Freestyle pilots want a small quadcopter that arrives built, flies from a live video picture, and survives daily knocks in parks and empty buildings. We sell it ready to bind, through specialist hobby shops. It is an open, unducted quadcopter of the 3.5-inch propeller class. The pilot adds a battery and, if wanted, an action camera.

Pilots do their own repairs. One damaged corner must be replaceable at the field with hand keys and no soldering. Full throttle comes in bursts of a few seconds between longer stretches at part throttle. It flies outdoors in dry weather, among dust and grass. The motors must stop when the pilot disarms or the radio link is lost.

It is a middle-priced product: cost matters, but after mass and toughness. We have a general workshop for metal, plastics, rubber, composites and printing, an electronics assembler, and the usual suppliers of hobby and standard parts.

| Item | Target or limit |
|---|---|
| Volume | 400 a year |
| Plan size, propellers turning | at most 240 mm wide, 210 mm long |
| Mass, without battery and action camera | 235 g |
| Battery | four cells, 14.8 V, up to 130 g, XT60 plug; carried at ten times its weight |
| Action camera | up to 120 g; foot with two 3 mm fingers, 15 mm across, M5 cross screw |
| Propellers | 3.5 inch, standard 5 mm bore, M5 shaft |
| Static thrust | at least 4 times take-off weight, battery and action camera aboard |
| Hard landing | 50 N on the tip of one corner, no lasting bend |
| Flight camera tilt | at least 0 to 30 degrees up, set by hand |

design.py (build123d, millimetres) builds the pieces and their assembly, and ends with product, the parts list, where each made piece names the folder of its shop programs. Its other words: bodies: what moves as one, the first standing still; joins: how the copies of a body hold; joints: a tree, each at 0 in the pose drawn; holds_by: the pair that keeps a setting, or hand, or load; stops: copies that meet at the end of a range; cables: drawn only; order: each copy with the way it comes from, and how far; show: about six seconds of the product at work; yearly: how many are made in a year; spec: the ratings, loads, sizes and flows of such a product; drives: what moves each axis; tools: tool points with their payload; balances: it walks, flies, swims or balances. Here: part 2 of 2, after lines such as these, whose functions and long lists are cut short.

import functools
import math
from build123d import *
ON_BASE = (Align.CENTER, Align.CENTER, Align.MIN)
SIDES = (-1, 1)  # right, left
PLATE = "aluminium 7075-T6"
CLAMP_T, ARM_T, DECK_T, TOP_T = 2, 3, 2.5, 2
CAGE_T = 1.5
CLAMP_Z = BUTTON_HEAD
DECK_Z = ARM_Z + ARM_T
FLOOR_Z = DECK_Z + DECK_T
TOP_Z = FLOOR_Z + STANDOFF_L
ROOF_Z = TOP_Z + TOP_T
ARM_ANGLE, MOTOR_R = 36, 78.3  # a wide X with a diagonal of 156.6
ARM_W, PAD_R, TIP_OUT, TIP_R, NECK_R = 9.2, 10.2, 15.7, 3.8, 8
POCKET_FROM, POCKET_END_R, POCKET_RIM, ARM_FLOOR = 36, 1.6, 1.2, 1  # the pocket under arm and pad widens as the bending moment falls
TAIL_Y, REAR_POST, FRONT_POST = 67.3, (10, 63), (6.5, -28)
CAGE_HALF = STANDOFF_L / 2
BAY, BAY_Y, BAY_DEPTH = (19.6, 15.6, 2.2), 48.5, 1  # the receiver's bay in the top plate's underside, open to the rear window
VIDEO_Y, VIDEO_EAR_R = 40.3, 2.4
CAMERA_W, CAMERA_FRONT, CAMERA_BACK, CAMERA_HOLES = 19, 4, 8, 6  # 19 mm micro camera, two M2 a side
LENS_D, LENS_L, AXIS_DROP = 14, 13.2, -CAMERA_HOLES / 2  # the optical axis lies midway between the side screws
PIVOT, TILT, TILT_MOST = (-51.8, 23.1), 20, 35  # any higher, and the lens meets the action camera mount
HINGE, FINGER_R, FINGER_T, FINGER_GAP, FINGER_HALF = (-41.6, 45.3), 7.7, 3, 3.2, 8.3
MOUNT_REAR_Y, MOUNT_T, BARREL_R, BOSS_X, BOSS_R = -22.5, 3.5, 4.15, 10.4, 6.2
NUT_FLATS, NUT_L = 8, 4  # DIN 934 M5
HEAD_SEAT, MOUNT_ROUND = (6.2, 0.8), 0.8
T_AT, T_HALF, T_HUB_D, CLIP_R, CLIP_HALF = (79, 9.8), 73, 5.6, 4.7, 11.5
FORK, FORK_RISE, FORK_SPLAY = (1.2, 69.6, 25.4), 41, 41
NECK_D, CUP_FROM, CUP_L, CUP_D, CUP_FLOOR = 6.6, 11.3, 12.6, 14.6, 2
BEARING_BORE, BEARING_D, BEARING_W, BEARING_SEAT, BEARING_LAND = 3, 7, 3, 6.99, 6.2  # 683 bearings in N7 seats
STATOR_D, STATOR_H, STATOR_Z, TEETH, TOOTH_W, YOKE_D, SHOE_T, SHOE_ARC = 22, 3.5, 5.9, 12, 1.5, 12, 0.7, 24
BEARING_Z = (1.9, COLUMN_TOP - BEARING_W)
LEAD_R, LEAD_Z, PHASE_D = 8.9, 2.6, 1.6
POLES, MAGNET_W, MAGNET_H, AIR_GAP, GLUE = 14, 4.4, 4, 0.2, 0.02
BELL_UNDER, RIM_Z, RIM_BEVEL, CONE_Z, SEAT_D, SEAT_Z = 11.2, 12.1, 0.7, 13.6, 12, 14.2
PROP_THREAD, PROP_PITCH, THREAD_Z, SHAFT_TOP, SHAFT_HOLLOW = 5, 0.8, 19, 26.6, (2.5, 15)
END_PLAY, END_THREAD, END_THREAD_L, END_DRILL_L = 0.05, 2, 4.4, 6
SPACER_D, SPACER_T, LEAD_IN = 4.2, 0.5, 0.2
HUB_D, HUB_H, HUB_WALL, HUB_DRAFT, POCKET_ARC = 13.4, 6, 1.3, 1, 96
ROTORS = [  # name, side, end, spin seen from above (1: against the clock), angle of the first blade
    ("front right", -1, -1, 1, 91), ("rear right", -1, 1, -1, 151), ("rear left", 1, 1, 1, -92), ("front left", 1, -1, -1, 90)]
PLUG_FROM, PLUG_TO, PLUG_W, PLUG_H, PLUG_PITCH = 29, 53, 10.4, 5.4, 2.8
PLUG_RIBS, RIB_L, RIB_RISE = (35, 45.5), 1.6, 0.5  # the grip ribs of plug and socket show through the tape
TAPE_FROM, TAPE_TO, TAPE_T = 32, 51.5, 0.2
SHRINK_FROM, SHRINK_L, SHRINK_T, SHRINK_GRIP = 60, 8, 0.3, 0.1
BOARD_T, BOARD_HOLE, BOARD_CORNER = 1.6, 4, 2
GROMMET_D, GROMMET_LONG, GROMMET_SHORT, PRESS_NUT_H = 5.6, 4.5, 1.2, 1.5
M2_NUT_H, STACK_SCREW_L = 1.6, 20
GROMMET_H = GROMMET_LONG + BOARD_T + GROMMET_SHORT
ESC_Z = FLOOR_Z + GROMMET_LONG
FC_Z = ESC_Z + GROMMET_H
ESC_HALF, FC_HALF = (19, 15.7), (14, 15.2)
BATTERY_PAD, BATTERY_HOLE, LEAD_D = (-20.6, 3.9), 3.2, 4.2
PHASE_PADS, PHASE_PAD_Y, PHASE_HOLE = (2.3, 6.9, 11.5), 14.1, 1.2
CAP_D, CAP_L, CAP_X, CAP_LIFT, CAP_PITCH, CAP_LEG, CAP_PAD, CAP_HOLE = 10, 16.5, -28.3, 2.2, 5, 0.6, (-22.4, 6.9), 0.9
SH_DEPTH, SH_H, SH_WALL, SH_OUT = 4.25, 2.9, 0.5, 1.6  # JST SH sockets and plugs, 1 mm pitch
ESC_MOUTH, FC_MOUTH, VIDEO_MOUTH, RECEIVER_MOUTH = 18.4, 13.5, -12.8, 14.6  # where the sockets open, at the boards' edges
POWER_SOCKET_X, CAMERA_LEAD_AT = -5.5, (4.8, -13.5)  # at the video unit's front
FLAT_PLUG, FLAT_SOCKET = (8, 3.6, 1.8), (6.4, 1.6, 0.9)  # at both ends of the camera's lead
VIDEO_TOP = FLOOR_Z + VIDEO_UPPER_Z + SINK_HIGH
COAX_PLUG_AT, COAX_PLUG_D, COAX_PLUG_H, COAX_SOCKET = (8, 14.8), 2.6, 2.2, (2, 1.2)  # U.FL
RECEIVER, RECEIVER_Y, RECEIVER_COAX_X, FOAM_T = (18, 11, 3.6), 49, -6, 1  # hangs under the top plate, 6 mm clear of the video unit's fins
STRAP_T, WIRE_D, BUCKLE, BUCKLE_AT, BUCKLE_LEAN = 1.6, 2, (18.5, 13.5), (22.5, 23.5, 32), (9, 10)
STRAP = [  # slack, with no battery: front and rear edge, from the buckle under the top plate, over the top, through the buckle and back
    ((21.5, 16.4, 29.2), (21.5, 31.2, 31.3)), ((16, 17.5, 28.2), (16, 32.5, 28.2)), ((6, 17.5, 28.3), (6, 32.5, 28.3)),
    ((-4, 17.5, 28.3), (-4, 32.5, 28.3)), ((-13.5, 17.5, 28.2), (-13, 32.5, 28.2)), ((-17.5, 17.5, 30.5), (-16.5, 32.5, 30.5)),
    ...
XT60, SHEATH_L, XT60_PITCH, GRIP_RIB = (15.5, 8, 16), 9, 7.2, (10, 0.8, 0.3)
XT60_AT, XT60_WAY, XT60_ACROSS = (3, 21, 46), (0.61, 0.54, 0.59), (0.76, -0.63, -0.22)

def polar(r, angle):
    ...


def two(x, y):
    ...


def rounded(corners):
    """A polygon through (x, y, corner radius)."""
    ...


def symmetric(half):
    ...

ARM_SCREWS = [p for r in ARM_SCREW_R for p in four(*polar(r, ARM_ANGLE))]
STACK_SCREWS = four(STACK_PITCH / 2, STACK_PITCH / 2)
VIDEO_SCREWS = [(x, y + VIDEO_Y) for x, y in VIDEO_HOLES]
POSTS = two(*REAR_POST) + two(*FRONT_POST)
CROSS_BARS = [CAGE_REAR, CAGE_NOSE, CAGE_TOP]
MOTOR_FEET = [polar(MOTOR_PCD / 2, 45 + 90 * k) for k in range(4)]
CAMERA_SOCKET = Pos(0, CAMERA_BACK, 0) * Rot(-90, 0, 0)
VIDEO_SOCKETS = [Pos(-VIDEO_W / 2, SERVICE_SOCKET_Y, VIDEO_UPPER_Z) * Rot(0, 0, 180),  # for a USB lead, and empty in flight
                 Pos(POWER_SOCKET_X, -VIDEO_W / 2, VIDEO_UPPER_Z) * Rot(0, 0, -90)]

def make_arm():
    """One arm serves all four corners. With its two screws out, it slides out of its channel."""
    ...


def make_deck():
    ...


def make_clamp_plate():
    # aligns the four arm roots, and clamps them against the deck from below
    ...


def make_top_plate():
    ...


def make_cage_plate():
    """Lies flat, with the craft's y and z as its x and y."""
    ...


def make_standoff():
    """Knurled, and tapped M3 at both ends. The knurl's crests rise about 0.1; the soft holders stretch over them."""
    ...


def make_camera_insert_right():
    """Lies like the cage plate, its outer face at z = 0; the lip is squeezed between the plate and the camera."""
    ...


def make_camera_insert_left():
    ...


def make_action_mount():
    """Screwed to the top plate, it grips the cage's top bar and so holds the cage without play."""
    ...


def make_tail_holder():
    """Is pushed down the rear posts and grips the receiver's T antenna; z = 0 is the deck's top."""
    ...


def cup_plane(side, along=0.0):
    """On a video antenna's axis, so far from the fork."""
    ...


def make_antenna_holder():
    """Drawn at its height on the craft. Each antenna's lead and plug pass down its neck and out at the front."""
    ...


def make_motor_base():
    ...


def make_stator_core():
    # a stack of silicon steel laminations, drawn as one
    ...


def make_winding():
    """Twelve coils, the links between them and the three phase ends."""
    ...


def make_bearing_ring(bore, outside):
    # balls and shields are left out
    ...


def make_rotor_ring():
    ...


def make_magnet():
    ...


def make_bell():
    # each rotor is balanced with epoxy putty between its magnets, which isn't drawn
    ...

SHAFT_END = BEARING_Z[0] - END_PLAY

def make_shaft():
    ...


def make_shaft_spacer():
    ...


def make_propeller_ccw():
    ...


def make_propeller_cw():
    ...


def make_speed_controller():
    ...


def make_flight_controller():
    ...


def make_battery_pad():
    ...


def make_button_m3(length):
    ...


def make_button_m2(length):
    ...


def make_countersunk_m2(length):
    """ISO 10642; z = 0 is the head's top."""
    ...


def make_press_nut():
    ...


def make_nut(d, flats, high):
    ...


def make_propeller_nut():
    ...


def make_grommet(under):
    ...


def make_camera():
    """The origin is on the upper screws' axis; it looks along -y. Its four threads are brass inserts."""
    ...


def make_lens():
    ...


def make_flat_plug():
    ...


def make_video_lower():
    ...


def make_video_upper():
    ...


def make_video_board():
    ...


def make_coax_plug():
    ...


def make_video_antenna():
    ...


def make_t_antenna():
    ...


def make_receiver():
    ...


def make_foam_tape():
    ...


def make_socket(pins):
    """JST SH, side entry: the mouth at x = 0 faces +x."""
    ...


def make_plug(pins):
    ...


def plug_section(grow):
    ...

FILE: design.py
def make_motor_plug():
    """A mated plug and socket, along the arm; z = 0 is the arm's top."""
    plain, raised = plug_section(0), plug_section(RIB_RISE)
    with BuildPart() as plug:
        extrude(Pos(PLUG_FROM, 0, 0) * plain, PLUG_TO - PLUG_FROM, dir=(1, 0, 0))
        chamfer(plug.edges().group_by(Axis.X)[0] + plug.edges().group_by(Axis.X)[-1], 0.4)
        for x in PLUG_RIBS:
            extrude(Pos(x, 0, 0) * raised, RIB_L, dir=(1, 0, 0))
    return plug.part


def make_arm_tape():
    def wrap(grow, t):
        w, h = (PLUG_W + grow) / 2 + t, PLUG_H + grow + t
        return Plane.YZ * symmetric([(w, h, 1.8 + t), (w, 1, 3), (ARM_W / 2 + t, -ARM_T - t, t)])

    with BuildPart() as tape:
        for t, mode in ((TAPE_T, Mode.ADD), (0, Mode.SUBTRACT)):
            extrude(Pos(TAPE_FROM, 0, 0) * wrap(0, t), TAPE_TO - TAPE_FROM, dir=(1, 0, 0), mode=mode)
            for x in PLUG_RIBS:
                extrude(Pos(x - t, 0, 0) * wrap(RIB_RISE, t), RIB_L + 2 * t, dir=(1, 0, 0), mode=mode)
    return tape.part


def make_lead_sleeve():
    with BuildPart() as sleeve:
        with BuildSketch(Plane((SHRINK_FROM, 0, LEAD_Z), (0, 1, 0), (1, 0, 0))):
            SlotCenterToCenter(2 * PHASE_D, PHASE_D + 2 * SHRINK_T)
            SlotCenterToCenter(2 * PHASE_D, PHASE_D, mode=Mode.SUBTRACT)
        extrude(amount=SHRINK_L)
    return sleeve.part


def make_capacitor():
    """z = 0 is the speed controller's top; the legs are bent over to its battery tab."""
    r, low = CAP_D / 2, CAP_LIFT
    can = Plane.XZ * rounded([(0, low, 0), (r, low, 0.6), (r, low + 1.6, 0), (r - 0.4, low + 2.2, 0.4), (r, low + 2.8, 0), (r, low + CAP_L, 0.7),
                              (r - 1.2, low + CAP_L, 0), (r - 1.2, low + CAP_L - 0.2, 0), (0, low + CAP_L - 0.2, 0)])
    with BuildPart() as capacitor:
        revolve(Pos(CAP_X, 0, 0) * can, Axis((CAP_X, 0, 0), (0, 0, 1)))
        with BuildSketch(Plane((CAP_X, 0, low + CAP_L - 0.2))):  # the vent's score
            with PolarLocations(0, 3):
                Rectangle(r - 1.6, 0.4, align=(Align.MIN, Align.CENTER))
        extrude(amount=-0.2, mode=Mode.SUBTRACT)
        for side in SIDES:
            root, foot = (CAP_X, side * CAP_PITCH / 2), (CAP_PAD[0], side * CAP_PAD[1])
            with BuildLine() as leg:
                FilletPolyline((*root, low + 0.5), (*root, low / 2), (*foot, low / 2), (*foot, -BOARD_T), radius=0.7)
            with BuildSketch(Plane((*root, low + 0.5))):
                Circle(CAP_LEG / 2)
            sweep(path=leg.wire())
    return capacitor.part


def make_capacitor_sleeve():
    """Clear heat-shrink round the capacitor and both battery leads, cut on the slant."""
    (x, y), r, can = BATTERY_PAD, LEAD_D / 2 + 0.1, CAP_D / 2 - SHRINK_GRIP
    flank = math.atan2(y, x - CAP_X) + math.acos((can - r) / math.hypot(x - CAP_X, y))
    (ax, ay), (bx, by) = polar(can, math.degrees(flank)), polar(r, math.degrees(flank))
    with BuildPart() as sleeve:
        with BuildSketch(Plane.XY.offset(CAP_LIFT)) as band:
            with BuildLine():
                ThreePointArc((CAP_X + ax, ay), (CAP_X - can, 0), (CAP_X + ax, -ay))
                Line((CAP_X + ax, -ay), (x + bx, -y - by))
                RadiusArc((x + bx, -y - by), (x + r, -y), -r)
                Line((x + r, -y), (x + r, y))
                RadiusArc((x + r, y), (x + bx, y + by), -r)
                Line((x + bx, y + by), (CAP_X + ax, ay))
            inside = make_face()
            offset(amount=SHRINK_T)
            add(inside, mode=Mode.SUBTRACT)
        extrude(amount=2 * CAP_L, dir=(0, 0, 1))
        split(bisect_by=Plane((CAP_X, 0, CAP_LIFT + CAP_L), z_dir=(-0.2, 0, 1)), keep=Keep.BOTTOM)
    return sleeve.part


def xt60_section(grow=0.0):
    w, h = XT60[0] / 2 + grow, XT60[1] / 2 + grow
    return rounded([(-w, -h, 0.6), (w - 2.6, -h, 0.6), (w, 2.6 - h, 0.6), (w, h - 2.6, 0.6), (w - 2.6, h, 0.6), (-w, h, 0.6)])


def make_battery_plug():
    """XT60, male: two pins in a keyed shroud."""
    with BuildPart() as plug:
        extrude(Pos(0, 0, SHEATH_L) * xt60_section(), XT60[2], dir=(0, 0, 1))
        extrude(Pos(0, 0, SHEATH_L + XT60[2] / 2) * xt60_section(-0.8), XT60[2], dir=(0, 0, 1), mode=Mode.SUBTRACT)
        with Locations(*[(side * XT60_PITCH / 2, 0, 1) for side in SIDES]):
            Cylinder(3.5 / 2, SHEATH_L + XT60[2] - 2, align=ON_BASE)
    return plug.part


def make_plug_sheath():
    with BuildPart() as sheath:
        extrude(xt60_section(), SHEATH_L, dir=(0, 0, 1))
        with Locations(*[(-1, side * XT60[1] / 2, z) for side in SIDES for z in (1.5, 3.3, 5.1)]):  # grip ribs
            Box(GRIP_RIB[0], 2 * GRIP_RIB[2], GRIP_RIB[1])
        with Locations(*two(XT60_PITCH / 2, 0)):
            Hole(LEAD_D / 2 + 0.2)
    return sheath.part


def buckle_place():
    """On the middle of the lower bar, which lies along y."""
    return Pos(*BUCKLE_AT) * Rot(BUCKLE_LEAN[0], BUCKLE_LEAN[1], 0)


def make_buckle():
    wide, high = BUCKLE
    with BuildPart() as buckle:
        with BuildLine() as ring:
            FilletPolyline((0, -wide / 2, 0), (0, wide / 2, 0), (0, wide / 2, high), (0, -wide / 2, high), radius=1.6, close=True)
        with BuildSketch(Plane(ring.wire() @ 0, z_dir=ring.wire() % 0)):
            Circle(WIRE_D / 2)
        sweep(path=ring.wire())
    return buckle.part


def make_strap():
    edges = [Edge.make_spline([Vector(row[k]) for row in STRAP], parameters=[i / (len(STRAP) - 1) for i in range(len(STRAP))]) for k in (0, 1)]
    count, sections = 3 * (len(STRAP) - 1), []
    for i in range(count + 1):
        front, rear = (Vector(e.geom_adaptor().Value(i / count)) for e in edges)
        along = sum((Vector(e.geom_adaptor().DN(i / count, 1)) for e in edges), Vector())
        half = along.cross(rear - front).normalized() * (STRAP_T / 2)
        sections.append(Face(Wire.make_polygon([front + half, rear + half, rear - half, front - half])))
    with BuildPart() as strap:
        loft(sections)
        with Locations(buckle_place()):  # the eye that is sewn round the buckle
            Cylinder(WIRE_D / 2 + STRAP_T, 15.2, rotation=(90, 0, 0))
            Cylinder(WIRE_D / 2, 20, rotation=(90, 0, 0), mode=Mode.SUBTRACT)
    return strap.part


# ---------------------------------------------------------------- places
OVER = Rot(180, 0, 0)
ARMS = [Pos(0, 0, DECK_Z) * Rot(0, 0, math.degrees(math.atan2(end * polar(1, ARM_ANGLE)[1], side * polar(1, ARM_ANGLE)[0]))) for _, side, end, *_ in ROTORS]
MOTORS = [arm * Pos(MOTOR_R, 0, 0) for arm in ARMS]
SPUN = [Pos(motor.position) * Rot(0, 0, rotor[4]) for motor, rotor in zip(MOTORS, ROTORS)]
CAMERA = Pos(0, *PIVOT) * Rot(-TILT, 0, 0)
VIDEO = Pos(0, VIDEO_Y, FLOOR_Z)
BATTERY_PLUG = Plane(XT60_AT, x_dir=Vector(XT60_WAY).cross(Vector(XT60_ACROSS)).cross(Vector(XT60_WAY)), z_dir=XT60_WAY).location
HARNESS_SOCKETS = [Pos(ESC_MOUTH, 0, ESC_Z) * OVER, Pos(FC_MOUTH, 0, FC_Z) * OVER]
VIDEO_LEAD_SOCKET = Pos(VIDEO_MOUTH, 0, FC_Z + BOARD_T) * Rot(0, 0, 180)
RECEIVER_SOCKET = Pos(0, RECEIVER_MOUTH, FC_Z + BOARD_T) * Rot(0, 0, 90)
POWER_SOCKET = VIDEO * VIDEO_SOCKETS[1]
FLAT_PLUGS = [CAMERA * CAMERA_SOCKET, Pos(CAMERA_LEAD_AT[0], VIDEO_Y + CAMERA_LEAD_AT[1], VIDEO_TOP)]
HUNG = Pos(0, RECEIVER_Y, TOP_Z + BAY_DEPTH) * OVER
COAX_PLUGS = [*[Pos(x, y + VIDEO_Y, VIDEO_TOP) for x, y in two(*COAX_PLUG_AT)], HUNG * Pos(RECEIVER_COAX_X, 0, FOAM_T + RECEIVER[2])]


def facing(side, x, y, z):
    """With its z along the craft's x, outward on that side."""
    return Pos(side * x, y, z) * Rot(0, side * 90, 0)


if __name__ == "__main__":
    arm, cage, standoff, press_nut = make_arm(), make_cage_plate(), make_standoff(), make_press_nut()
    m3x6, m3x10, stack_screw = make_button_m3(6), make_button_m3(10), make_countersunk_m2(STACK_SCREW_L)
    m2x5, m2x4 = make_button_m2(5), make_button_m2(4)
    base, core, winding, bell, ring, magnet = make_motor_base(), make_stator_core(), make_winding(), make_bell(), make_rotor_ring(), make_magnet()
    outer, inner = make_bearing_ring(4.4, BEARING_D), make_bearing_ring(BEARING_BORE, 4.3)
    shaft, spacer, ccw, cw, prop_nut = make_shaft(), make_shaft_spacer(), make_propeller_ccw(), make_propeller_cw(), make_propeller_nut()
    motor_plug, tape, lead_sleeve, grommet, stack_nut = make_motor_plug(), make_arm_tape(), make_lead_sleeve(), make_grommet(GROMMET_LONG), make_nut(2, 5, 2.4)
    short_grommet, m2x18, m2_nut = make_grommet(GROMMET_LONG - M2_NUT_H), make_button_m2(18), make_nut(2, 4, M2_NUT_H)
    socket8, plug8, coax_plug, stubby = make_socket(8), make_plug(8), make_coax_plug(), make_video_antenna()
    socket4, plug4, flat_plug = make_socket(4), make_plug(4), make_flat_plug()
    assembly = Compound(children=[
        Pos(0, 0, DECK_Z) * make_deck(),  # Lower deck-1
        Pos(0, 0, CLAMP_Z) * make_clamp_plate(),  # Clamp plate-1
        *[at * Pos(0, 0, -ARM_T) * arm for at in ARMS],  # Arm
        Pos(0, 0, TOP_Z) * make_top_plate(),  # Top plate-1
        *[Plane.YZ.offset(x).location * cage for x in (-CAGE_HALF - CAGE_T, CAGE_HALF)],  # Cage plate
        *[Pos(x, y, FLOOR_Z) * press_nut for x, y in ARM_SCREWS],  # Press nut
        *[Pos(x, y, CLAMP_Z) * OVER * m3x10 for x, y in ARM_SCREWS],  # Arm screw
        *[Pos(x, y, FLOOR_Z) * standoff for x, y in POSTS],  # Standoff
        *[facing(1, -CAGE_HALF, y, z) * standoff for y, z in CROSS_BARS],  # Standoff
        *[Pos(x, y, DECK_Z) * OVER * m3x6 for x, y in POSTS],  # Frame screw
        *[Pos(x, y, ROOF_Z) * m3x6 for x, y in two(*REAR_POST)],  # Frame screw
        *[facing(side, CAGE_HALF + CAGE_T, y, z) * m3x6 for y, z in CROSS_BARS for side in SIDES],  # Frame screw
        Plane.YZ.offset(-CAGE_HALF - CAGE_T).location * make_camera_insert_right(),  # Right camera insert-1
        Plane.YZ.offset(CAGE_HALF + CAGE_T).location * make_camera_insert_left(),  # Left camera insert-1
        CAMERA * make_camera(),  # Camera-1
        CAMERA * Pos(0, 1.2 - LENS_L, AXIS_DROP) * Rot(90, 0, 0) * make_lens(),  # Lens-1
        *[CAMERA * facing(side, CAGE_HALF + CAGE_T, 0, -z) * m2x5 for side in SIDES for z in (0, CAMERA_HOLES)],  # Camera screw
        Location() * make_action_mount(),  # Action camera mount-1
        facing(1, -BOSS_X, *HINGE) * make_nut(5, NUT_FLATS, NUT_L),  # Mount nut-1
        *[Pos(x, y, ROOF_Z + MOUNT_T - HEAD_SEAT[1]) * m3x10 for x, y in two(*FRONT_POST)],  # Mount screw
        Pos(0, 0, FLOOR_Z) * make_tail_holder(),  # Tail holder-1
        Location() * make_antenna_holder(),  # Antenna holder-1
        facing(1, 0, *T_AT) * make_t_antenna(),  # Receiver antenna-1
        *[cup_plane(side, CUP_FROM + CUP_FLOOR).location * stubby for side in SIDES],  # Video antenna
        *[at * base for at in MOTORS],  # Motor base
        *[at * core for at in MOTORS],  # Stator core
        *[at * winding for at in MOTORS],  # Winding
        *[at * Pos(0, 0, z) * outer for at in MOTORS for z in BEARING_Z],  # Bearing outer ring
        *[at * Pos(0, 0, z) * inner for at in MOTORS for z in BEARING_Z],  # Bearing inner ring
        *[at * Pos(x, y, -ARM_FLOOR) * OVER * m2x4 for at in MOTORS for x, y in MOTOR_FEET],  # Motor screw
        *[at * shaft for at in SPUN],  # Motor shaft
        *[at * bell for at in SPUN],  # Bell
        *[at * ring for at in SPUN],  # Rotor ring
        *[at * Rot(0, 0, 360 * k / POLES) * magnet for at in SPUN for k in range(POLES)],  # Magnet
        *[at * Pos(0, 0, SHAFT_END - SPACER_T) * spacer for at in SPUN],  # Shaft spacer
        *[at * Pos(0, 0, SHAFT_END - SPACER_T) * OVER * m2x4 for at in SPUN],  # Shaft screw
        *[at * Pos(0, 0, SEAT_Z) * ccw for at, rotor in zip(SPUN, ROTORS) if rotor[3] > 0],  # Propeller CCW
        *[at * Pos(0, 0, SEAT_Z) * cw for at, rotor in zip(SPUN, ROTORS) if rotor[3] < 0],  # Propeller CW
        *[at * Pos(0, 0, SEAT_Z + HUB_H) * prop_nut for at in SPUN],  # Propeller nut
        *[at * motor_plug for at in ARMS],  # Motor plug
        *[at * tape for at in ARMS],  # Arm tape
        *[at * lead_sleeve for at in ARMS],  # Lead sleeve
        *[Pos(x, y, DECK_Z) * OVER * stack_screw for x, y in STACK_SCREWS],  # Stack screw
        *[Pos(x, y, FLOOR_Z) * m2_nut for x, y in STACK_SCREWS],  # Deck nut
        *[Pos(x, y, FLOOR_Z + M2_NUT_H) * short_grommet for x, y in STACK_SCREWS],  # Short grommet
        *[Pos(x, y, FLOOR_Z + GROMMET_H) * grommet for x, y in STACK_SCREWS],  # Grommet
        *[Pos(x, y, FLOOR_Z + 2 * GROMMET_H) * stack_nut for x, y in STACK_SCREWS],  # Stack nut
        Pos(0, 0, ESC_Z) * make_speed_controller(),  # Speed controller-1
        Pos(0, 0, FC_Z) * make_flight_controller(),  # Flight controller-1
        Pos(0, 0, ESC_Z + BOARD_T) * make_capacitor(),  # Capacitor-1
        Pos(0, 0, ESC_Z + BOARD_T) * make_capacitor_sleeve(),  # Capacitor sleeve-1
        *[at * socket8 for at in HARNESS_SOCKETS],  # Harness socket
        *[at * plug8 for at in HARNESS_SOCKETS],  # Harness plug
        VIDEO_LEAD_SOCKET * make_socket(6),  # Video lead socket-1
        VIDEO_LEAD_SOCKET * make_plug(6),  # Video lead plug-1
        RECEIVER_SOCKET * socket4,  # Receiver socket-1
        RECEIVER_SOCKET * plug4,  # Receiver plug-1
        VIDEO * make_video_lower(),  # Video unit base-1
        VIDEO * make_video_board(),  # Video unit board-1
        VIDEO * make_video_upper(),  # Video unit top-1
        *[VIDEO * at * socket4 for at in VIDEO_SOCKETS],  # Video unit socket
        POWER_SOCKET * plug4,  # Video power plug-1
        *[at * flat_plug for at in FLAT_PLUGS],  # Camera lead plug
        *[at * coax_plug for at in COAX_PLUGS],  # Coaxial plug
        *[Pos(x, y, DECK_Z) * OVER * m2x18 for x, y in VIDEO_SCREWS],  # Video unit screw
        *[Pos(x, y, VIDEO_TOP) * m2_nut for x, y in VIDEO_SCREWS],  # Video unit nut
        HUNG * make_foam_tape(),  # Foam tape-1
        HUNG * Pos(0, 0, FOAM_T) * make_receiver(),  # Receiver-1
        Pos(0, 0, ROOF_Z) * make_battery_pad(),  # Battery pad-1
        Location() * make_strap(),  # Battery strap-1
        buckle_place() * make_buckle(),  # Buckle-1
        BATTERY_PLUG * make_battery_plug(),  # Battery plug-1
        BATTERY_PLUG * make_plug_sheath(),  # Plug sheath-1
    ])


# ---------------------------------------------------------------- the product
def copies(name, *numbers):
    return [f"{name}-{n}" for n in numbers]


def share(name, k, each):
    """The copies that belong to the k-th of the four motors."""
    return copies(name, *range(k * each + 1, (k + 1) * each + 1))


def every(name, count):
    return share(name, 0, count)


def way(at, point, direction=None, body="frame"):
    """A cable's point, and its heading there, given in the coordinates of a place."""
    spot = (at * Pos(*point)).position
    return [body, list(spot)] + ([list((at * Pos(Vector(point) + Vector(direction).normalized())).position - spot)] if direction else [])


def cable(d, colour, *through):
    return {"d": d, "finish": f"{colour} rubber", "through": list(through)}


def thread(d, pitch, start, end, male=False):
    return {"male": male, "d": d, "pitch": pitch, "from": list(start), "to": list(end)}


def made(folder, material, finish, **more):
    return {"folder": folder, "material": material, "finish": finish, **more}


def bought(name, finish, material, grams, **more):
    return {"bought": name, "finish": finish, "material": material, "grams": grams, **more}


def standard(name, finish="blackened steel"):
    return {"bought": name, "finish": finish}


def button_m2(length, patch="thread lock"):
    return bought(f"button head socket screw M2x{length} with {patch} patch", "blackened steel", "steel", round(0.08 + 0.02 * length, 2), threads=[thread(2, 0.4, (0, 0, 0), (0, 0, -length), True)])


def put(names, source=None, travel=30, **more):
    return {"put": [names] if isinstance(names, str) else names, **({"from": list(source), "travel": travel} if source else {}), **more}


HERE, UP, DOWN, RIGHT, LEFT, FORWARD, AFT = Location(), (0, 0, 1), (0, 0, -1), (-1, 0, 0), (1, 0, 0), (0, -1, 0), (0, 1, 0)
ESC_TOP = ESC_Z + BOARD_T
PROPELLERS = ["Propeller CCW-1", "Propeller CW-1", "Propeller CCW-2", "Propeller CW-2"]
PLATE_LOOK, WHITE, BLACK = "#232427 anodised aluminium", "#f4f4f6 plastic", "#151516 plastic"
MOTOR_KIT = "wound stator 2203.5, 12 teeth, 3550 rpm/V, 16.8 V 20 A peak"
CAMERA_UNIT, VIDEO_UNIT = "digital FPV camera 19 mm", "digital video transmitter 5.8 GHz, 9 V 6 W, with finned case"
XT60_UNIT, STRAP_UNIT = "XT60 plug with sheath, 60 A", "hook-and-loop battery strap 15 x 220, with its steel buckle sewn in"


def motor_steps(k):
    """The shaft enters the upper bearing while a tube, through the empty lower seat, backs its inner ring. The lower bearing follows, pushed on both rings at once."""
    n, (low, high) = k + 1, ([f"Bearing outer ring-{i}", f"Bearing inner ring-{i}"] for i in (2 * k + 1, 2 * k + 2))
    return [{"group": f"rotor {n}", "steps": [put(f"Bell-{n}"), put(f"Motor shaft-{n}", DOWN), put(f"Rotor ring-{n}", DOWN), put(share("Magnet", k, POLES), DOWN)]},
            {"group": f"motor {n}", "steps": [put(f"Motor base-{n}"), put(high, UP), put([f"Stator core-{n}", f"Winding-{n}"], UP),
                                              put(f"@rotor {n}", UP), put(low, DOWN), put(f"Shaft spacer-{n}", DOWN), put(f"Shaft screw-{n}", DOWN)]}]


def phase_wires(k):
    """Three wires from the windings to the plug on the arm, and three on to the speed controller's pads."""
    _, side, end, *_ = ROTORS[k]
    at, wires = ARMS[k], []
    for i, pad in zip((1, 0, -1), PHASE_PADS):
        v, mid = i * side * end, PLUG_H / 2
        wires.append(cable(PHASE_D, "black", way(at, (MOTOR_R - LEAD_R - 0.5, v * PHASE_D, LEAD_Z), (-1, 0, 0)), way(at, (SHRINK_FROM, v * PHASE_D, LEAD_Z), (-1, 0, 0)),
                           way(at, (PLUG_TO, v * PLUG_PITCH, mid), (-1, 0, 0))))
        start, by, heading = PHASE_WAYS[i]
        wires.append(cable(PHASE_D, "black", way(HERE, (side * pad, end * PHASE_PAD_Y, ESC_TOP + PHASE_D / 2), (side * start[0], end * start[1], 0)),
                           way(HERE, (side * by[0], end * by[1], by[2]), (side * heading[0], end * heading[1], heading[2])),
                           way(at, (PLUG_FROM, v * PLUG_PITCH, mid), (1, -0.5 * side * end, -0.45))))
    return wires


PHASE_WAYS = {1: ((0.5, 1), (12, 19.8, 13.5), (1, 0.1, -0.4)), 0: ((0.7, 1), (14.5, 18, 14.3), (1, 0.05, -0.5)), -1: ((1, 0.45), (19, 16.4, 15.2), (1, -0.1, -0.65))}


def battery_lead(side, colour):
    x, y = BATTERY_PAD
    return cable(LEAD_D, colour, way(HERE, (x, side * y, ESC_TOP), UP), way(HERE, (x, side * y, ESC_TOP + CAP_L), UP),
                 way(BATTERY_PLUG, (-side * XT60_PITCH / 2, 0, 0), UP), way(BATTERY_PLUG, (-side * XT60_PITCH / 2, 0, 1), UP))


def from_plug(at, pin):
    return way(at, (SH_OUT, pin, SH_H / 2), (1, 0, 0))


def harness_wire(pin, colour):
    """Round the speed controller's left edge in a half circle, and in under the flight controller."""
    edge, r = ESC_MOUTH + SH_OUT, GROMMET_H / 2
    return cable(0.8, colour, from_plug(HARNESS_SOCKETS[0], pin), way(HERE, (edge + r, -pin, ESC_Z - SH_H / 2 + r), UP),
                 way(HERE, (edge, -pin, FC_Z - SH_H / 2), RIGHT), way(HARNESS_SOCKETS[1], (SH_OUT, pin, SH_H / 2), RIGHT))


def video_wire(pin, colour):
    """Turns aft between the plug and the battery leads, the four wires one above another, and drops to the video unit's plug."""
    x, z = VIDEO_MOUTH - SH_OUT - 2.8, FC_Z + BOARD_T + SH_H / 2 + 0.75 * pin
    return cable(0.7, colour, from_plug(VIDEO_LEAD_SOCKET, pin), way(HERE, (x, 3.2 - pin, z), (0, 1, 0)), way(HERE, (x, 12, z), (0, 1, -0.2)),
                 way(HERE, (-11, 18.2, VIDEO_TOP + 0.75 * pin), (1, 0, -0.4)), way(POWER_SOCKET, (SH_OUT, pin, SH_H / 2), RIGHT))

def receiver_wire(pin, colour):
    """Under the strap, to the receiver's pads."""
    return cable(0.8, colour, from_plug(RECEIVER_SOCKET, pin), way(HERE, (-pin, 30, TOP_Z - 4.5), (0, 1, 0)),
                 way(HUNG, (5 - pin, RECEIVER[1] / 2, FOAM_T + RECEIVER[2] / 2), (0, -1, 0)))


def camera_lead():
    """Between the front posts and over the flight controller; it is laid in before the top plate."""
    x, z = CAMERA_LEAD_AT[0], TOP_Z - 2.2
    return cable(1.8, "black", way(FLAT_PLUGS[0], (0, 0, FLAT_PLUG[2]), UP, "camera"), way(HERE, (0, FRONT_POST[1], 21), (0, 1, 0.4)),
                 way(HERE, (x, -FC_HALF[1] + 2, z), (0, 1, 0)), way(HERE, (x, FC_HALF[1] - 3, z), (0, 1, 0)), way(FLAT_PLUGS[1], (0, -FLAT_PLUG[1] / 2, FLAT_PLUG[2] / 2 + 0.1), (0, 1, 0)))


def antenna_lead(side):
    at, (x, y) = cup_plane(side).location, COAX_PLUG_AT
    return cable(1.2, "black", way(at, (0, 0, CUP_FROM + CUP_FLOOR), DOWN), way(at, (0, 0, 3), DOWN), way(HERE, (side * 0.8, REAR_POST[1] + 2, FORK[2] - 0.8), (0, -1, 0)),
                 way(HERE, (side * 1.2, REAR_POST[1] - 2, FORK[2] - 0.8), (side * 0.2, -1, 0)), way(HERE, (side * x, VIDEO_Y + y, VIDEO_TOP + COAX_PLUG_H), (side * 0.6, -0.3, -0.75)))


# Supply rails, and what hangs on them
#   Battery, four cells, 14.8 V (16.8 V full), not supplied; 44 A for good, 80 A for seconds: XT60, two 12 AWG leads, the capacitor, the speed controller's tab.
#     As on all such craft there is no fuse; the flight controller reads voltage and current, and warns the pilot.
#   Motors: 20 A peak each, from a three-phase bridge of 35 A transistors, by three 22 AWG wires through a plug on the arm.
#     The bridges brake the rotors and read their position from the back-EMF; there is no other brake or encoder.
#     A 9 V regulator feeds the gate drivers and the 3.3 V of the four motor processors; a suppressor diode clamps the battery rail.
#   Harness, 8 wires: battery (0.5 A), ground, current signal, a spare and four motor signals, to the flight controller.
#   9 V, 0.7 A, from the flight controller: video unit, with its serial pair; the camera hangs on the video unit's coaxial bundle.
#   5 V, from the flight controller's converter or from USB, each behind a diode: receiver (0.1 A), with its serial pair; 3.3 V for processor and gyro.
#     A suppressor array at the USB socket guards its data pair and its 5 V.
#   There is no stop button: the radio's arming switch, or loss of signal, stops all four bridges; the plug isolates.
CABLES = [
    *[wire for k in range(4) for wire in phase_wires(k)], battery_lead(1, "#d8262a"), battery_lead(-1, "black"),
    *[harness_wire(k - 3.5, colour) for k, colour in enumerate(["red", "black", "yellow", "green", "white", "white", "white", "white"])],
    *[video_wire(k - 1.5, colour) for k, colour in enumerate(["red", "black", "blue", "white"])],
    *[receiver_wire(k - 1.5, colour) for k, colour in enumerate(["red", "black", "yellow", "green"])],
    camera_lead(), antenna_lead(-1), antenna_lead(1),
    cable(1.2, "black", way(HERE, (0, T_AT[0], T_AT[1] + T_HUB_D / 2), UP), way(HERE, (0, TAIL_Y + 4, FLOOR_Z + 10), (0, -1, 0)), way(HERE, (0, REAR_POST[1] - 2, FLOOR_Z + 11), (0, -1, 0.1)),
          way(COAX_PLUGS[2], (0, -COAX_PLUG_D / 2, COAX_PLUG_H / 2), (0, 1, 0))),
]

product = {
    "name": "3.5-inch FPV freestyle quadcopter",
    "yearly": 400,
    "pieces": {
        "Lower deck": made("lower_deck", PLATE, PLATE_LOOK),
        "Clamp plate": made("clamp_plate", PLATE, PLATE_LOOK),
        "Arm": made("arm", PLATE, PLATE_LOOK),
        "Top plate": made("top_plate", PLATE, PLATE_LOOK),
        "Cage plate": made("cage_plate", PLATE, PLATE_LOOK),
        "Standoff": made("standoff", "aluminium 6061-T6", "#9a8468 anodised aluminium"),
        "Right camera insert": made("camera_insert_right", "TPU", WHITE),
        "Left camera insert": made("camera_insert_left", "TPU", WHITE),
        "Action camera mount": made("action_mount", "TPU", WHITE),
        "Tail holder": made("tail_holder", "TPU", WHITE),
        "Antenna holder": made("antenna_holder", "TPU", WHITE),
        "Motor base": made("motor_base", "aluminium 7075-T6", "#1c1c1e anodised aluminium"),
        "Bell": made("bell", "aluminium 7075-T6", "#1c1c1e anodised aluminium"),
        "Rotor ring": made("rotor_ring", "mild steel S235", "#242427 paint"),
        "Motor shaft": made("motor_shaft", "alloy steel 42CrMo4", "blackened steel",
                            threads=[thread(PROP_THREAD, PROP_PITCH, (0, 0, THREAD_Z), (0, 0, SHAFT_TOP), True), thread(END_THREAD, 0.4, (0, 0, SHAFT_END), (0, 0, SHAFT_END + END_THREAD_L))]),
        "Propeller CCW": made("propeller_ccw", "PC", "#45484e clear plastic"),
        "Propeller CW": made("propeller_cw", "PC", "#45484e clear plastic"),
        "Battery pad": made("battery_pad", "rubber", "#2c2d30 rubber"),
        "Speed controller": made("speed_controller", "FR4", BLACK),
        "Flight controller": made("flight_controller", "FR4", BLACK),
        # the frame's steel screws go in with thread locker
        "Press nut": standard("CLINCH M3"),  # hardened: the deck's aluminium flows into its groove and teeth
        "Arm screw": standard("ISO7380 M3x10"),
        "Frame screw": standard("ISO7380 M3x6"),
        "Mount screw": standard("ISO7380 M3x10"),
        "Stack screw": standard(f"ISO10642 M2x{STACK_SCREW_L}"),
        "Deck nut": standard("ISO4032 M2"),
        "Motor screw": button_m2(4),
        "Video unit screw": button_m2(18),
        "Video unit nut": standard("ISO4032 M2"),
        "Camera screw": button_m2(5, "nylon"),  # fitted dry: a locking compound would crack the camera's ABS case
        "Shaft screw": button_m2(4),
        "Stack nut": bought("self-locking nylon nut M2, 5 across flats", BLACK, "PA6", 0.05, threads=[thread(2, 0.4, (0, 0, 0), (0, 0, 2.4))]),
        "Propeller nut": bought("flanged nylon-insert lock nut M5, low", "#76756f paint", "steel", 1.7, threads=[thread(PROP_THREAD, PROP_PITCH, (0, 0, 0), (0, 0, 6.5))]),
        "Mount nut": bought("hexagon nut DIN 934 M5", "stainless steel", "stainless steel", 1.15, threads=[thread(5, 0.8, (0, 0, 0), (0, 0, NUT_L))]),
        "Shaft spacer": bought("brass shim washer 2.1 x 4.2 x 0.5", "brass", "brass", 0.04),
        "Bearing outer ring": {"bought": "BEARING 683"},
        "Bearing inner ring": {"bought": "BEARING 683"},
        "Stator core": bought(MOTOR_KIT, "#38423a paint", "steel", 4.4),
        "Winding": bought(MOTOR_KIT, "copper", "copper", 3.6),
        "Magnet": bought("neodymium arc magnet N52H 4.4 x 4 x 1.3", "nickel", "steel", 0.17),
        "Motor plug": bought("three-pole motor plug and socket, 15 A, 30 A peak", "#6c6f76 plastic", "PA6", 2.4),
        "Arm tape": bought("PVC insulating tape 19 mm", "#1d1d20 plastic", "PVC", 0.2, flexible=True),
        "Lead sleeve": bought("heat-shrink sleeve 4 mm", BLACK, "rubber", 0.04, flexible=True),
        "Grommet": bought("silicone board grommet M2, for a 4 mm hole, 7.3 long", "#d9b820 rubber", "silicone", 0.12),
        "Short grommet": bought("silicone board grommet M2, for a 4 mm hole, 5.7 long", "#d9b820 rubber", "silicone", 0.1),
        "Capacitor": bought("electrolytic capacitor 470 uF 35 V, low ESR, 10 x 16", "#7d8794 plastic", "aluminium", 2),
        "Capacitor sleeve": bought("clear heat-shrink sleeve 16 mm", "clear", "rubber", 0.3, flexible=True),
        "Harness socket": bought("JST SH socket, 8 poles, side entry", "#efe9d8 plastic", "PA6", 0.15),
        "Harness plug": bought("JST SH plug, 8 poles", WHITE, "PA6", 0.08),
        "Video lead socket": bought("JST SH socket, 6 poles, side entry", "#efe9d8 plastic", "PA6", 0.12),
        "Video lead plug": bought("JST SH plug, 6 poles", WHITE, "PA6", 0.06),
        "Receiver socket": bought("JST SH socket, 4 poles, side entry", "#efe9d8 plastic", "PA6", 0.09),
        "Receiver plug": bought("JST SH plug, 4 poles", WHITE, "PA6", 0.04),
        "Camera": bought(CAMERA_UNIT, "#1f2023 plastic", "ABS", 6.8,
                         threads=[thread(2, 0.4, (side * CAMERA_W / 2, 0, -z), (side * (CAMERA_W / 2 - 3.5), 0, -z)) for side in SIDES for z in (0, CAMERA_HOLES)]),
        "Lens": bought(CAMERA_UNIT, "#0b0c14 plastic", "glass", 0.2),
        "Video unit base": bought(VIDEO_UNIT, "#5d5a5e paint", "aluminium", 6.5),
        "Video unit board": bought(VIDEO_UNIT, "#5a5240 plastic", "FR4", 4.5),
        "Video unit top": bought(VIDEO_UNIT, "#5d5a5e paint", "aluminium", 6),
        "Video unit socket": bought(VIDEO_UNIT, "#efe9d8 plastic", "PA6", 0.1),
        "Video power plug": bought("JST SH plug, 4 poles", WHITE, "PA6", 0.04),
        "Camera lead plug": bought("micro-coaxial plug, 20 poles", BLACK, "PA6", 0.06),
        "Coaxial plug": bought("U.FL plug", "brass", "brass", 0.05),
        "Video antenna": bought("stubby antenna 5.8 GHz", BLACK, "ABS", 1.6),
        "Receiver antenna": bought("T dipole antenna 900 MHz", "black rubber", "rubber", 3.4),
        "Receiver": bought("radio receiver 900 MHz, 5 V 0.1 A, in a sleeve", BLACK, "FR4", 1),
        "Foam tape": bought("double-sided foam tape 1 mm", "#333333 rubber", "foam", 0.05),
        "Battery strap": bought(STRAP_UNIT, "black fabric", "fabric", 3.5, flexible=True),
        "Buckle": bought(STRAP_UNIT, "nickel", "steel", 1.5),
        "Battery plug": bought(XT60_UNIT, "#f0c040 plastic", "PA6", 3.4),
        "Plug sheath": bought(XT60_UNIT, "#4a4b50 plastic", "PA6", 0.8),
    },
    "bodies": {
        "frame": ["Lower deck-1"],
        **{f"{name} rotor": [*[f"{piece}-{k + 1}" for piece in ("Motor shaft", "Bell", "Rotor ring", "Shaft spacer", "Shaft screw", "Propeller nut")],
                             PROPELLERS[k], *share("Magnet", k, POLES), *share("Bearing inner ring", k, 2)] for k, (name, *_) in enumerate(ROTORS)},
        "camera": ["Camera-1", "Lens-1", "Camera lead plug-1", *every("Camera screw", 4)],
    },
    "joins": [
        *[[nut, "Lower deck-1", "press"] for nut in every("Press nut", 8)],
        # the soft pieces grip by stretching
        ["Right camera insert-1", "Cage plate-1", "press"], ["Left camera insert-1", "Cage plate-2", "press"], ["Receiver antenna-1", "Tail holder-1", "press"],
        *[[antenna, "Antenna holder-1", "press"] for antenna in every("Video antenna", 2)],
        *[[holder, post, "press"] for holder in ("Tail holder-1", "Antenna holder-1") for post in copies("Standoff", 1, 2)],
        ["Mount nut-1", "Action camera mount-1", "press"], ["Standoff-7", "Action camera mount-1", "press"],
        *[join for k in range(4) for join in [
            [f"Stator core-{k + 1}", f"Motor base-{k + 1}", "glue"], [f"Bell-{k + 1}", f"Motor shaft-{k + 1}", "press"], [f"Rotor ring-{k + 1}", f"Bell-{k + 1}", "glue"],
            *[[ring, f"Motor base-{k + 1}", "press"] for ring in share("Bearing outer ring", k, 2)],
            *[[ring, f"Motor shaft-{k + 1}", "press"] for ring in share("Bearing inner ring", k, 2)],  # a push fit, so that the rotor can be drawn
            *[[magnet, f"Rotor ring-{k + 1}", "glue"] for magnet in share("Magnet", k, POLES)],
            [f"Arm tape-{k + 1}", f"Arm-{k + 1}", "glue"], [f"Arm tape-{k + 1}", f"Motor plug-{k + 1}", "glue"]]],
        ["Capacitor-1", "Speed controller-1", "solder"], ["Capacitor sleeve-1", "Capacitor-1", "clamp"],  # the sleeve is shrunk on
        ["Harness socket-1", "Speed controller-1", "solder"],
        *[[socket, "Flight controller-1", "solder"] for socket in ("Harness socket-2", "Video lead socket-1", "Receiver socket-1")],
        *[[f"{lead} plug-{n}", f"{lead} socket-{n}", "press"] for lead, n in (("Harness", 1), ("Harness", 2), ("Video lead", 1), ("Receiver", 1))],
        ["Video power plug-1", "Video unit socket-2", "press"], ["Camera lead plug-1", "Camera-1", "press"], ["Coaxial plug-3", "Receiver-1", "press"],
        *[[plug, "Video unit top-1", "press"] for plug in [*every("Coaxial plug", 2), "Camera lead plug-2"]],  # they snap on to sockets of the unit's board
        ["Foam tape-1", "Top plate-1", "glue"], ["Receiver-1", "Foam tape-1", "glue"],
        ["Battery pad-1", "Top plate-1", "glue"], ["Battery strap-1", "Top plate-1", "tie"],  # looped round, and shut by hook and loop
    ],
    "joints": [
        *[{"name": f"{name} propeller", "type": "hinge", "on": "frame", "moves": f"{name} rotor", "at": list((at * Pos(0, 0, STATOR_Z)).position), "axis": [0, 0, spin]}
          for at, (name, _, _, spin, _) in zip(MOTORS, ROTORS)],
        {"name": "camera tilt", "type": "hinge", "on": "frame", "moves": "camera", "at": [0, *PIVOT], "axis": [-1, 0, 0], "range": [-TILT, TILT_MOST - TILT],
         "holds_by": ["Right camera insert-1", "Camera-1"]},
    ],
    "stops": [{"joint": "camera tilt", "at": at, "between": ["Camera screw-2", "Right camera insert-1"]} for at in (-TILT, TILT_MOST - TILT)],
    # 3550 rpm/V is 2.7 mN m an ampere: 11 A for good, 20 A at the peak. At 36,000 rpm a propeller pulls 5.8 N and takes 0.047 N m, which is 17.5 A
    "drives": [{"joint": f"{name} propeller", "by": [f"Stator core-{k + 1}", f"Rotor ring-{k + 1}"], "rated": 0.03, "peak": 0.054, "speed": 216000}
               for k, (name, *_) in enumerate(ROTORS)],
    "tools": [{"on": "Action camera mount-1", "at": [0, *HINGE], "payload_kg": 0.12}],
    "balances": True,
    "cables": CABLES,
    "order": [
        put("Lower deck-1"), put(every("Press nut", 8), UP), put(every("Stack screw", 4), DOWN), put(every("Deck nut", 4), UP),
        {"group": "speed controller", "steps": [put("Speed controller-1"), put("Harness socket-1", DOWN), put(every("Short grommet", 4), DOWN),
                                                put("Capacitor-1", UP), put("Capacitor sleeve-1", UP), put("Harness plug-1", LEFT)]},
        put("@speed controller", UP),
        {"group": "flight controller", "steps": [put("Flight controller-1"), put("Harness socket-2", DOWN), put(["Video lead socket-1", "Receiver socket-1"], UP),
                                                 put(every("Grommet", 4), DOWN), put("Video lead plug-1", RIGHT), put("Harness plug-2", LEFT)]},
        put("@flight controller", UP), put(every("Stack nut", 4), UP), put("Receiver plug-1", AFT, 5),
        *[put(name, DOWN) for name in every("Arm", 4)], put("Clamp plate-1", DOWN), put(every("Arm screw", 8), DOWN),
        {"group": "video unit", "steps": [put(["Video unit base-1", "Video unit board-1", "Video unit top-1", *every("Video unit socket", 2)]), put("Video power plug-1", FORWARD)]},
        put("@video unit", UP), put(every("Video unit screw", 4), DOWN), put(every("Video unit nut", 4), UP),
        put(copies("Standoff", 1, 2, 3, 4), UP), put(copies("Frame screw", 1, 2, 3, 4), DOWN),
        {"group": "tail", "steps": [put("Tail holder-1"), put("Receiver antenna-1", LEFT, 100)]}, put("@tail", UP),
        {"group": "antennas", "steps": [put("Antenna holder-1"), *[put(f"Video antenna-{k + 1}", cup_plane(side).z_dir) for k, side in enumerate(SIDES)]]},
        put("@antennas", UP), put(every("Coaxial plug", 2), UP),
        {"group": "right cage", "steps": [put("Cage plate-1"), put("Right camera insert-1", LEFT)]}, put("@right cage", RIGHT, 5),
        put(copies("Standoff", 5, 6), LEFT), put(copies("Frame screw", 7, 9), RIGHT),
        {"group": "camera", "steps": [put(["Camera-1", "Lens-1"]), put("Camera lead plug-1", Plane(FLAT_PLUGS[0]).z_dir)]},
        put("@camera", LEFT), put(copies("Camera screw", 1, 2), RIGHT), put("Camera lead plug-2", UP),
        {"group": "left cage", "steps": [put("Cage plate-2"), put("Left camera insert-1", RIGHT)]}, put("@left cage", LEFT, 5),
        put(copies("Frame screw", 8, 10), LEFT), put(copies("Camera screw", 3, 4), LEFT),
        {"group": "top plate", "steps": [put("Top plate-1"), put("Foam tape-1", DOWN), put("Receiver-1", DOWN), put("Coaxial plug-3", DOWN)]},
        put("@top plate", UP), put(copies("Frame screw", 5, 6), UP),
        {"group": "mount", "steps": [put("Action camera mount-1"), put("Mount nut-1", RIGHT), put("Standoff-7", RIGHT)]},
        put("@mount", UP), put("Frame screw-11", RIGHT), put("Frame screw-12", LEFT), put(every("Mount screw", 2), UP),
        # the motors come after the cage, whose screws point at them
        *[step for k in range(4) for step in motor_steps(k)],
        *[put(f"@motor {k + 1}", UP, 40) for k in range(4)], put(every("Motor screw", 16), DOWN),
        put(every("Lead sleeve", 4), UP), put(every("Motor plug", 4), UP), put(every("Arm tape", 4), in_place="wound"),
        put("Battery pad-1", UP), put(["Battery plug-1", "Plug sheath-1"], XT60_WAY),
        put("Buckle-1", LEFT), put("Battery strap-1", in_place="threaded"),  # the buckle comes sewn to the strap
        put(PROPELLERS, UP), put(every("Propeller nut", 4), UP),
    ],
    "show": [
        {"move": {"camera tilt": -TILT}, "seconds": 0.7}, {"move": {"camera tilt": TILT_MOST - TILT}, "seconds": 1},
        {"move": {f"{name} propeller": 360 for name, *_ in ROTORS}, "seconds": 1.3, "steady": True},
        {"move": {"camera tilt": 0, **{f"{name} propeller": 2880 for name, *_ in ROTORS}}, "seconds": 3, "steady": True},
    ],
    # A hard landing on one corner puts 50 N on an arm's tip.
    "spec": {"grams": 235, "volts": 14.8, "mates": [["Motor shaft-1", "M5"]],
             "loads": [{"on": "Motor base-1", "newtons": 6, "way": [0, 0, 1]}, {"on": "Top plate-1", "newtons": 13, "way": [0, 0, -1]},
                       {"on": "Arm-1", "newtons": 50, "way": [0, 0, 1], "at": list((MOTORS[0] * Pos(TIP_OUT + TIP_R / 2, 0, -ARM_T)).position)}]},
}
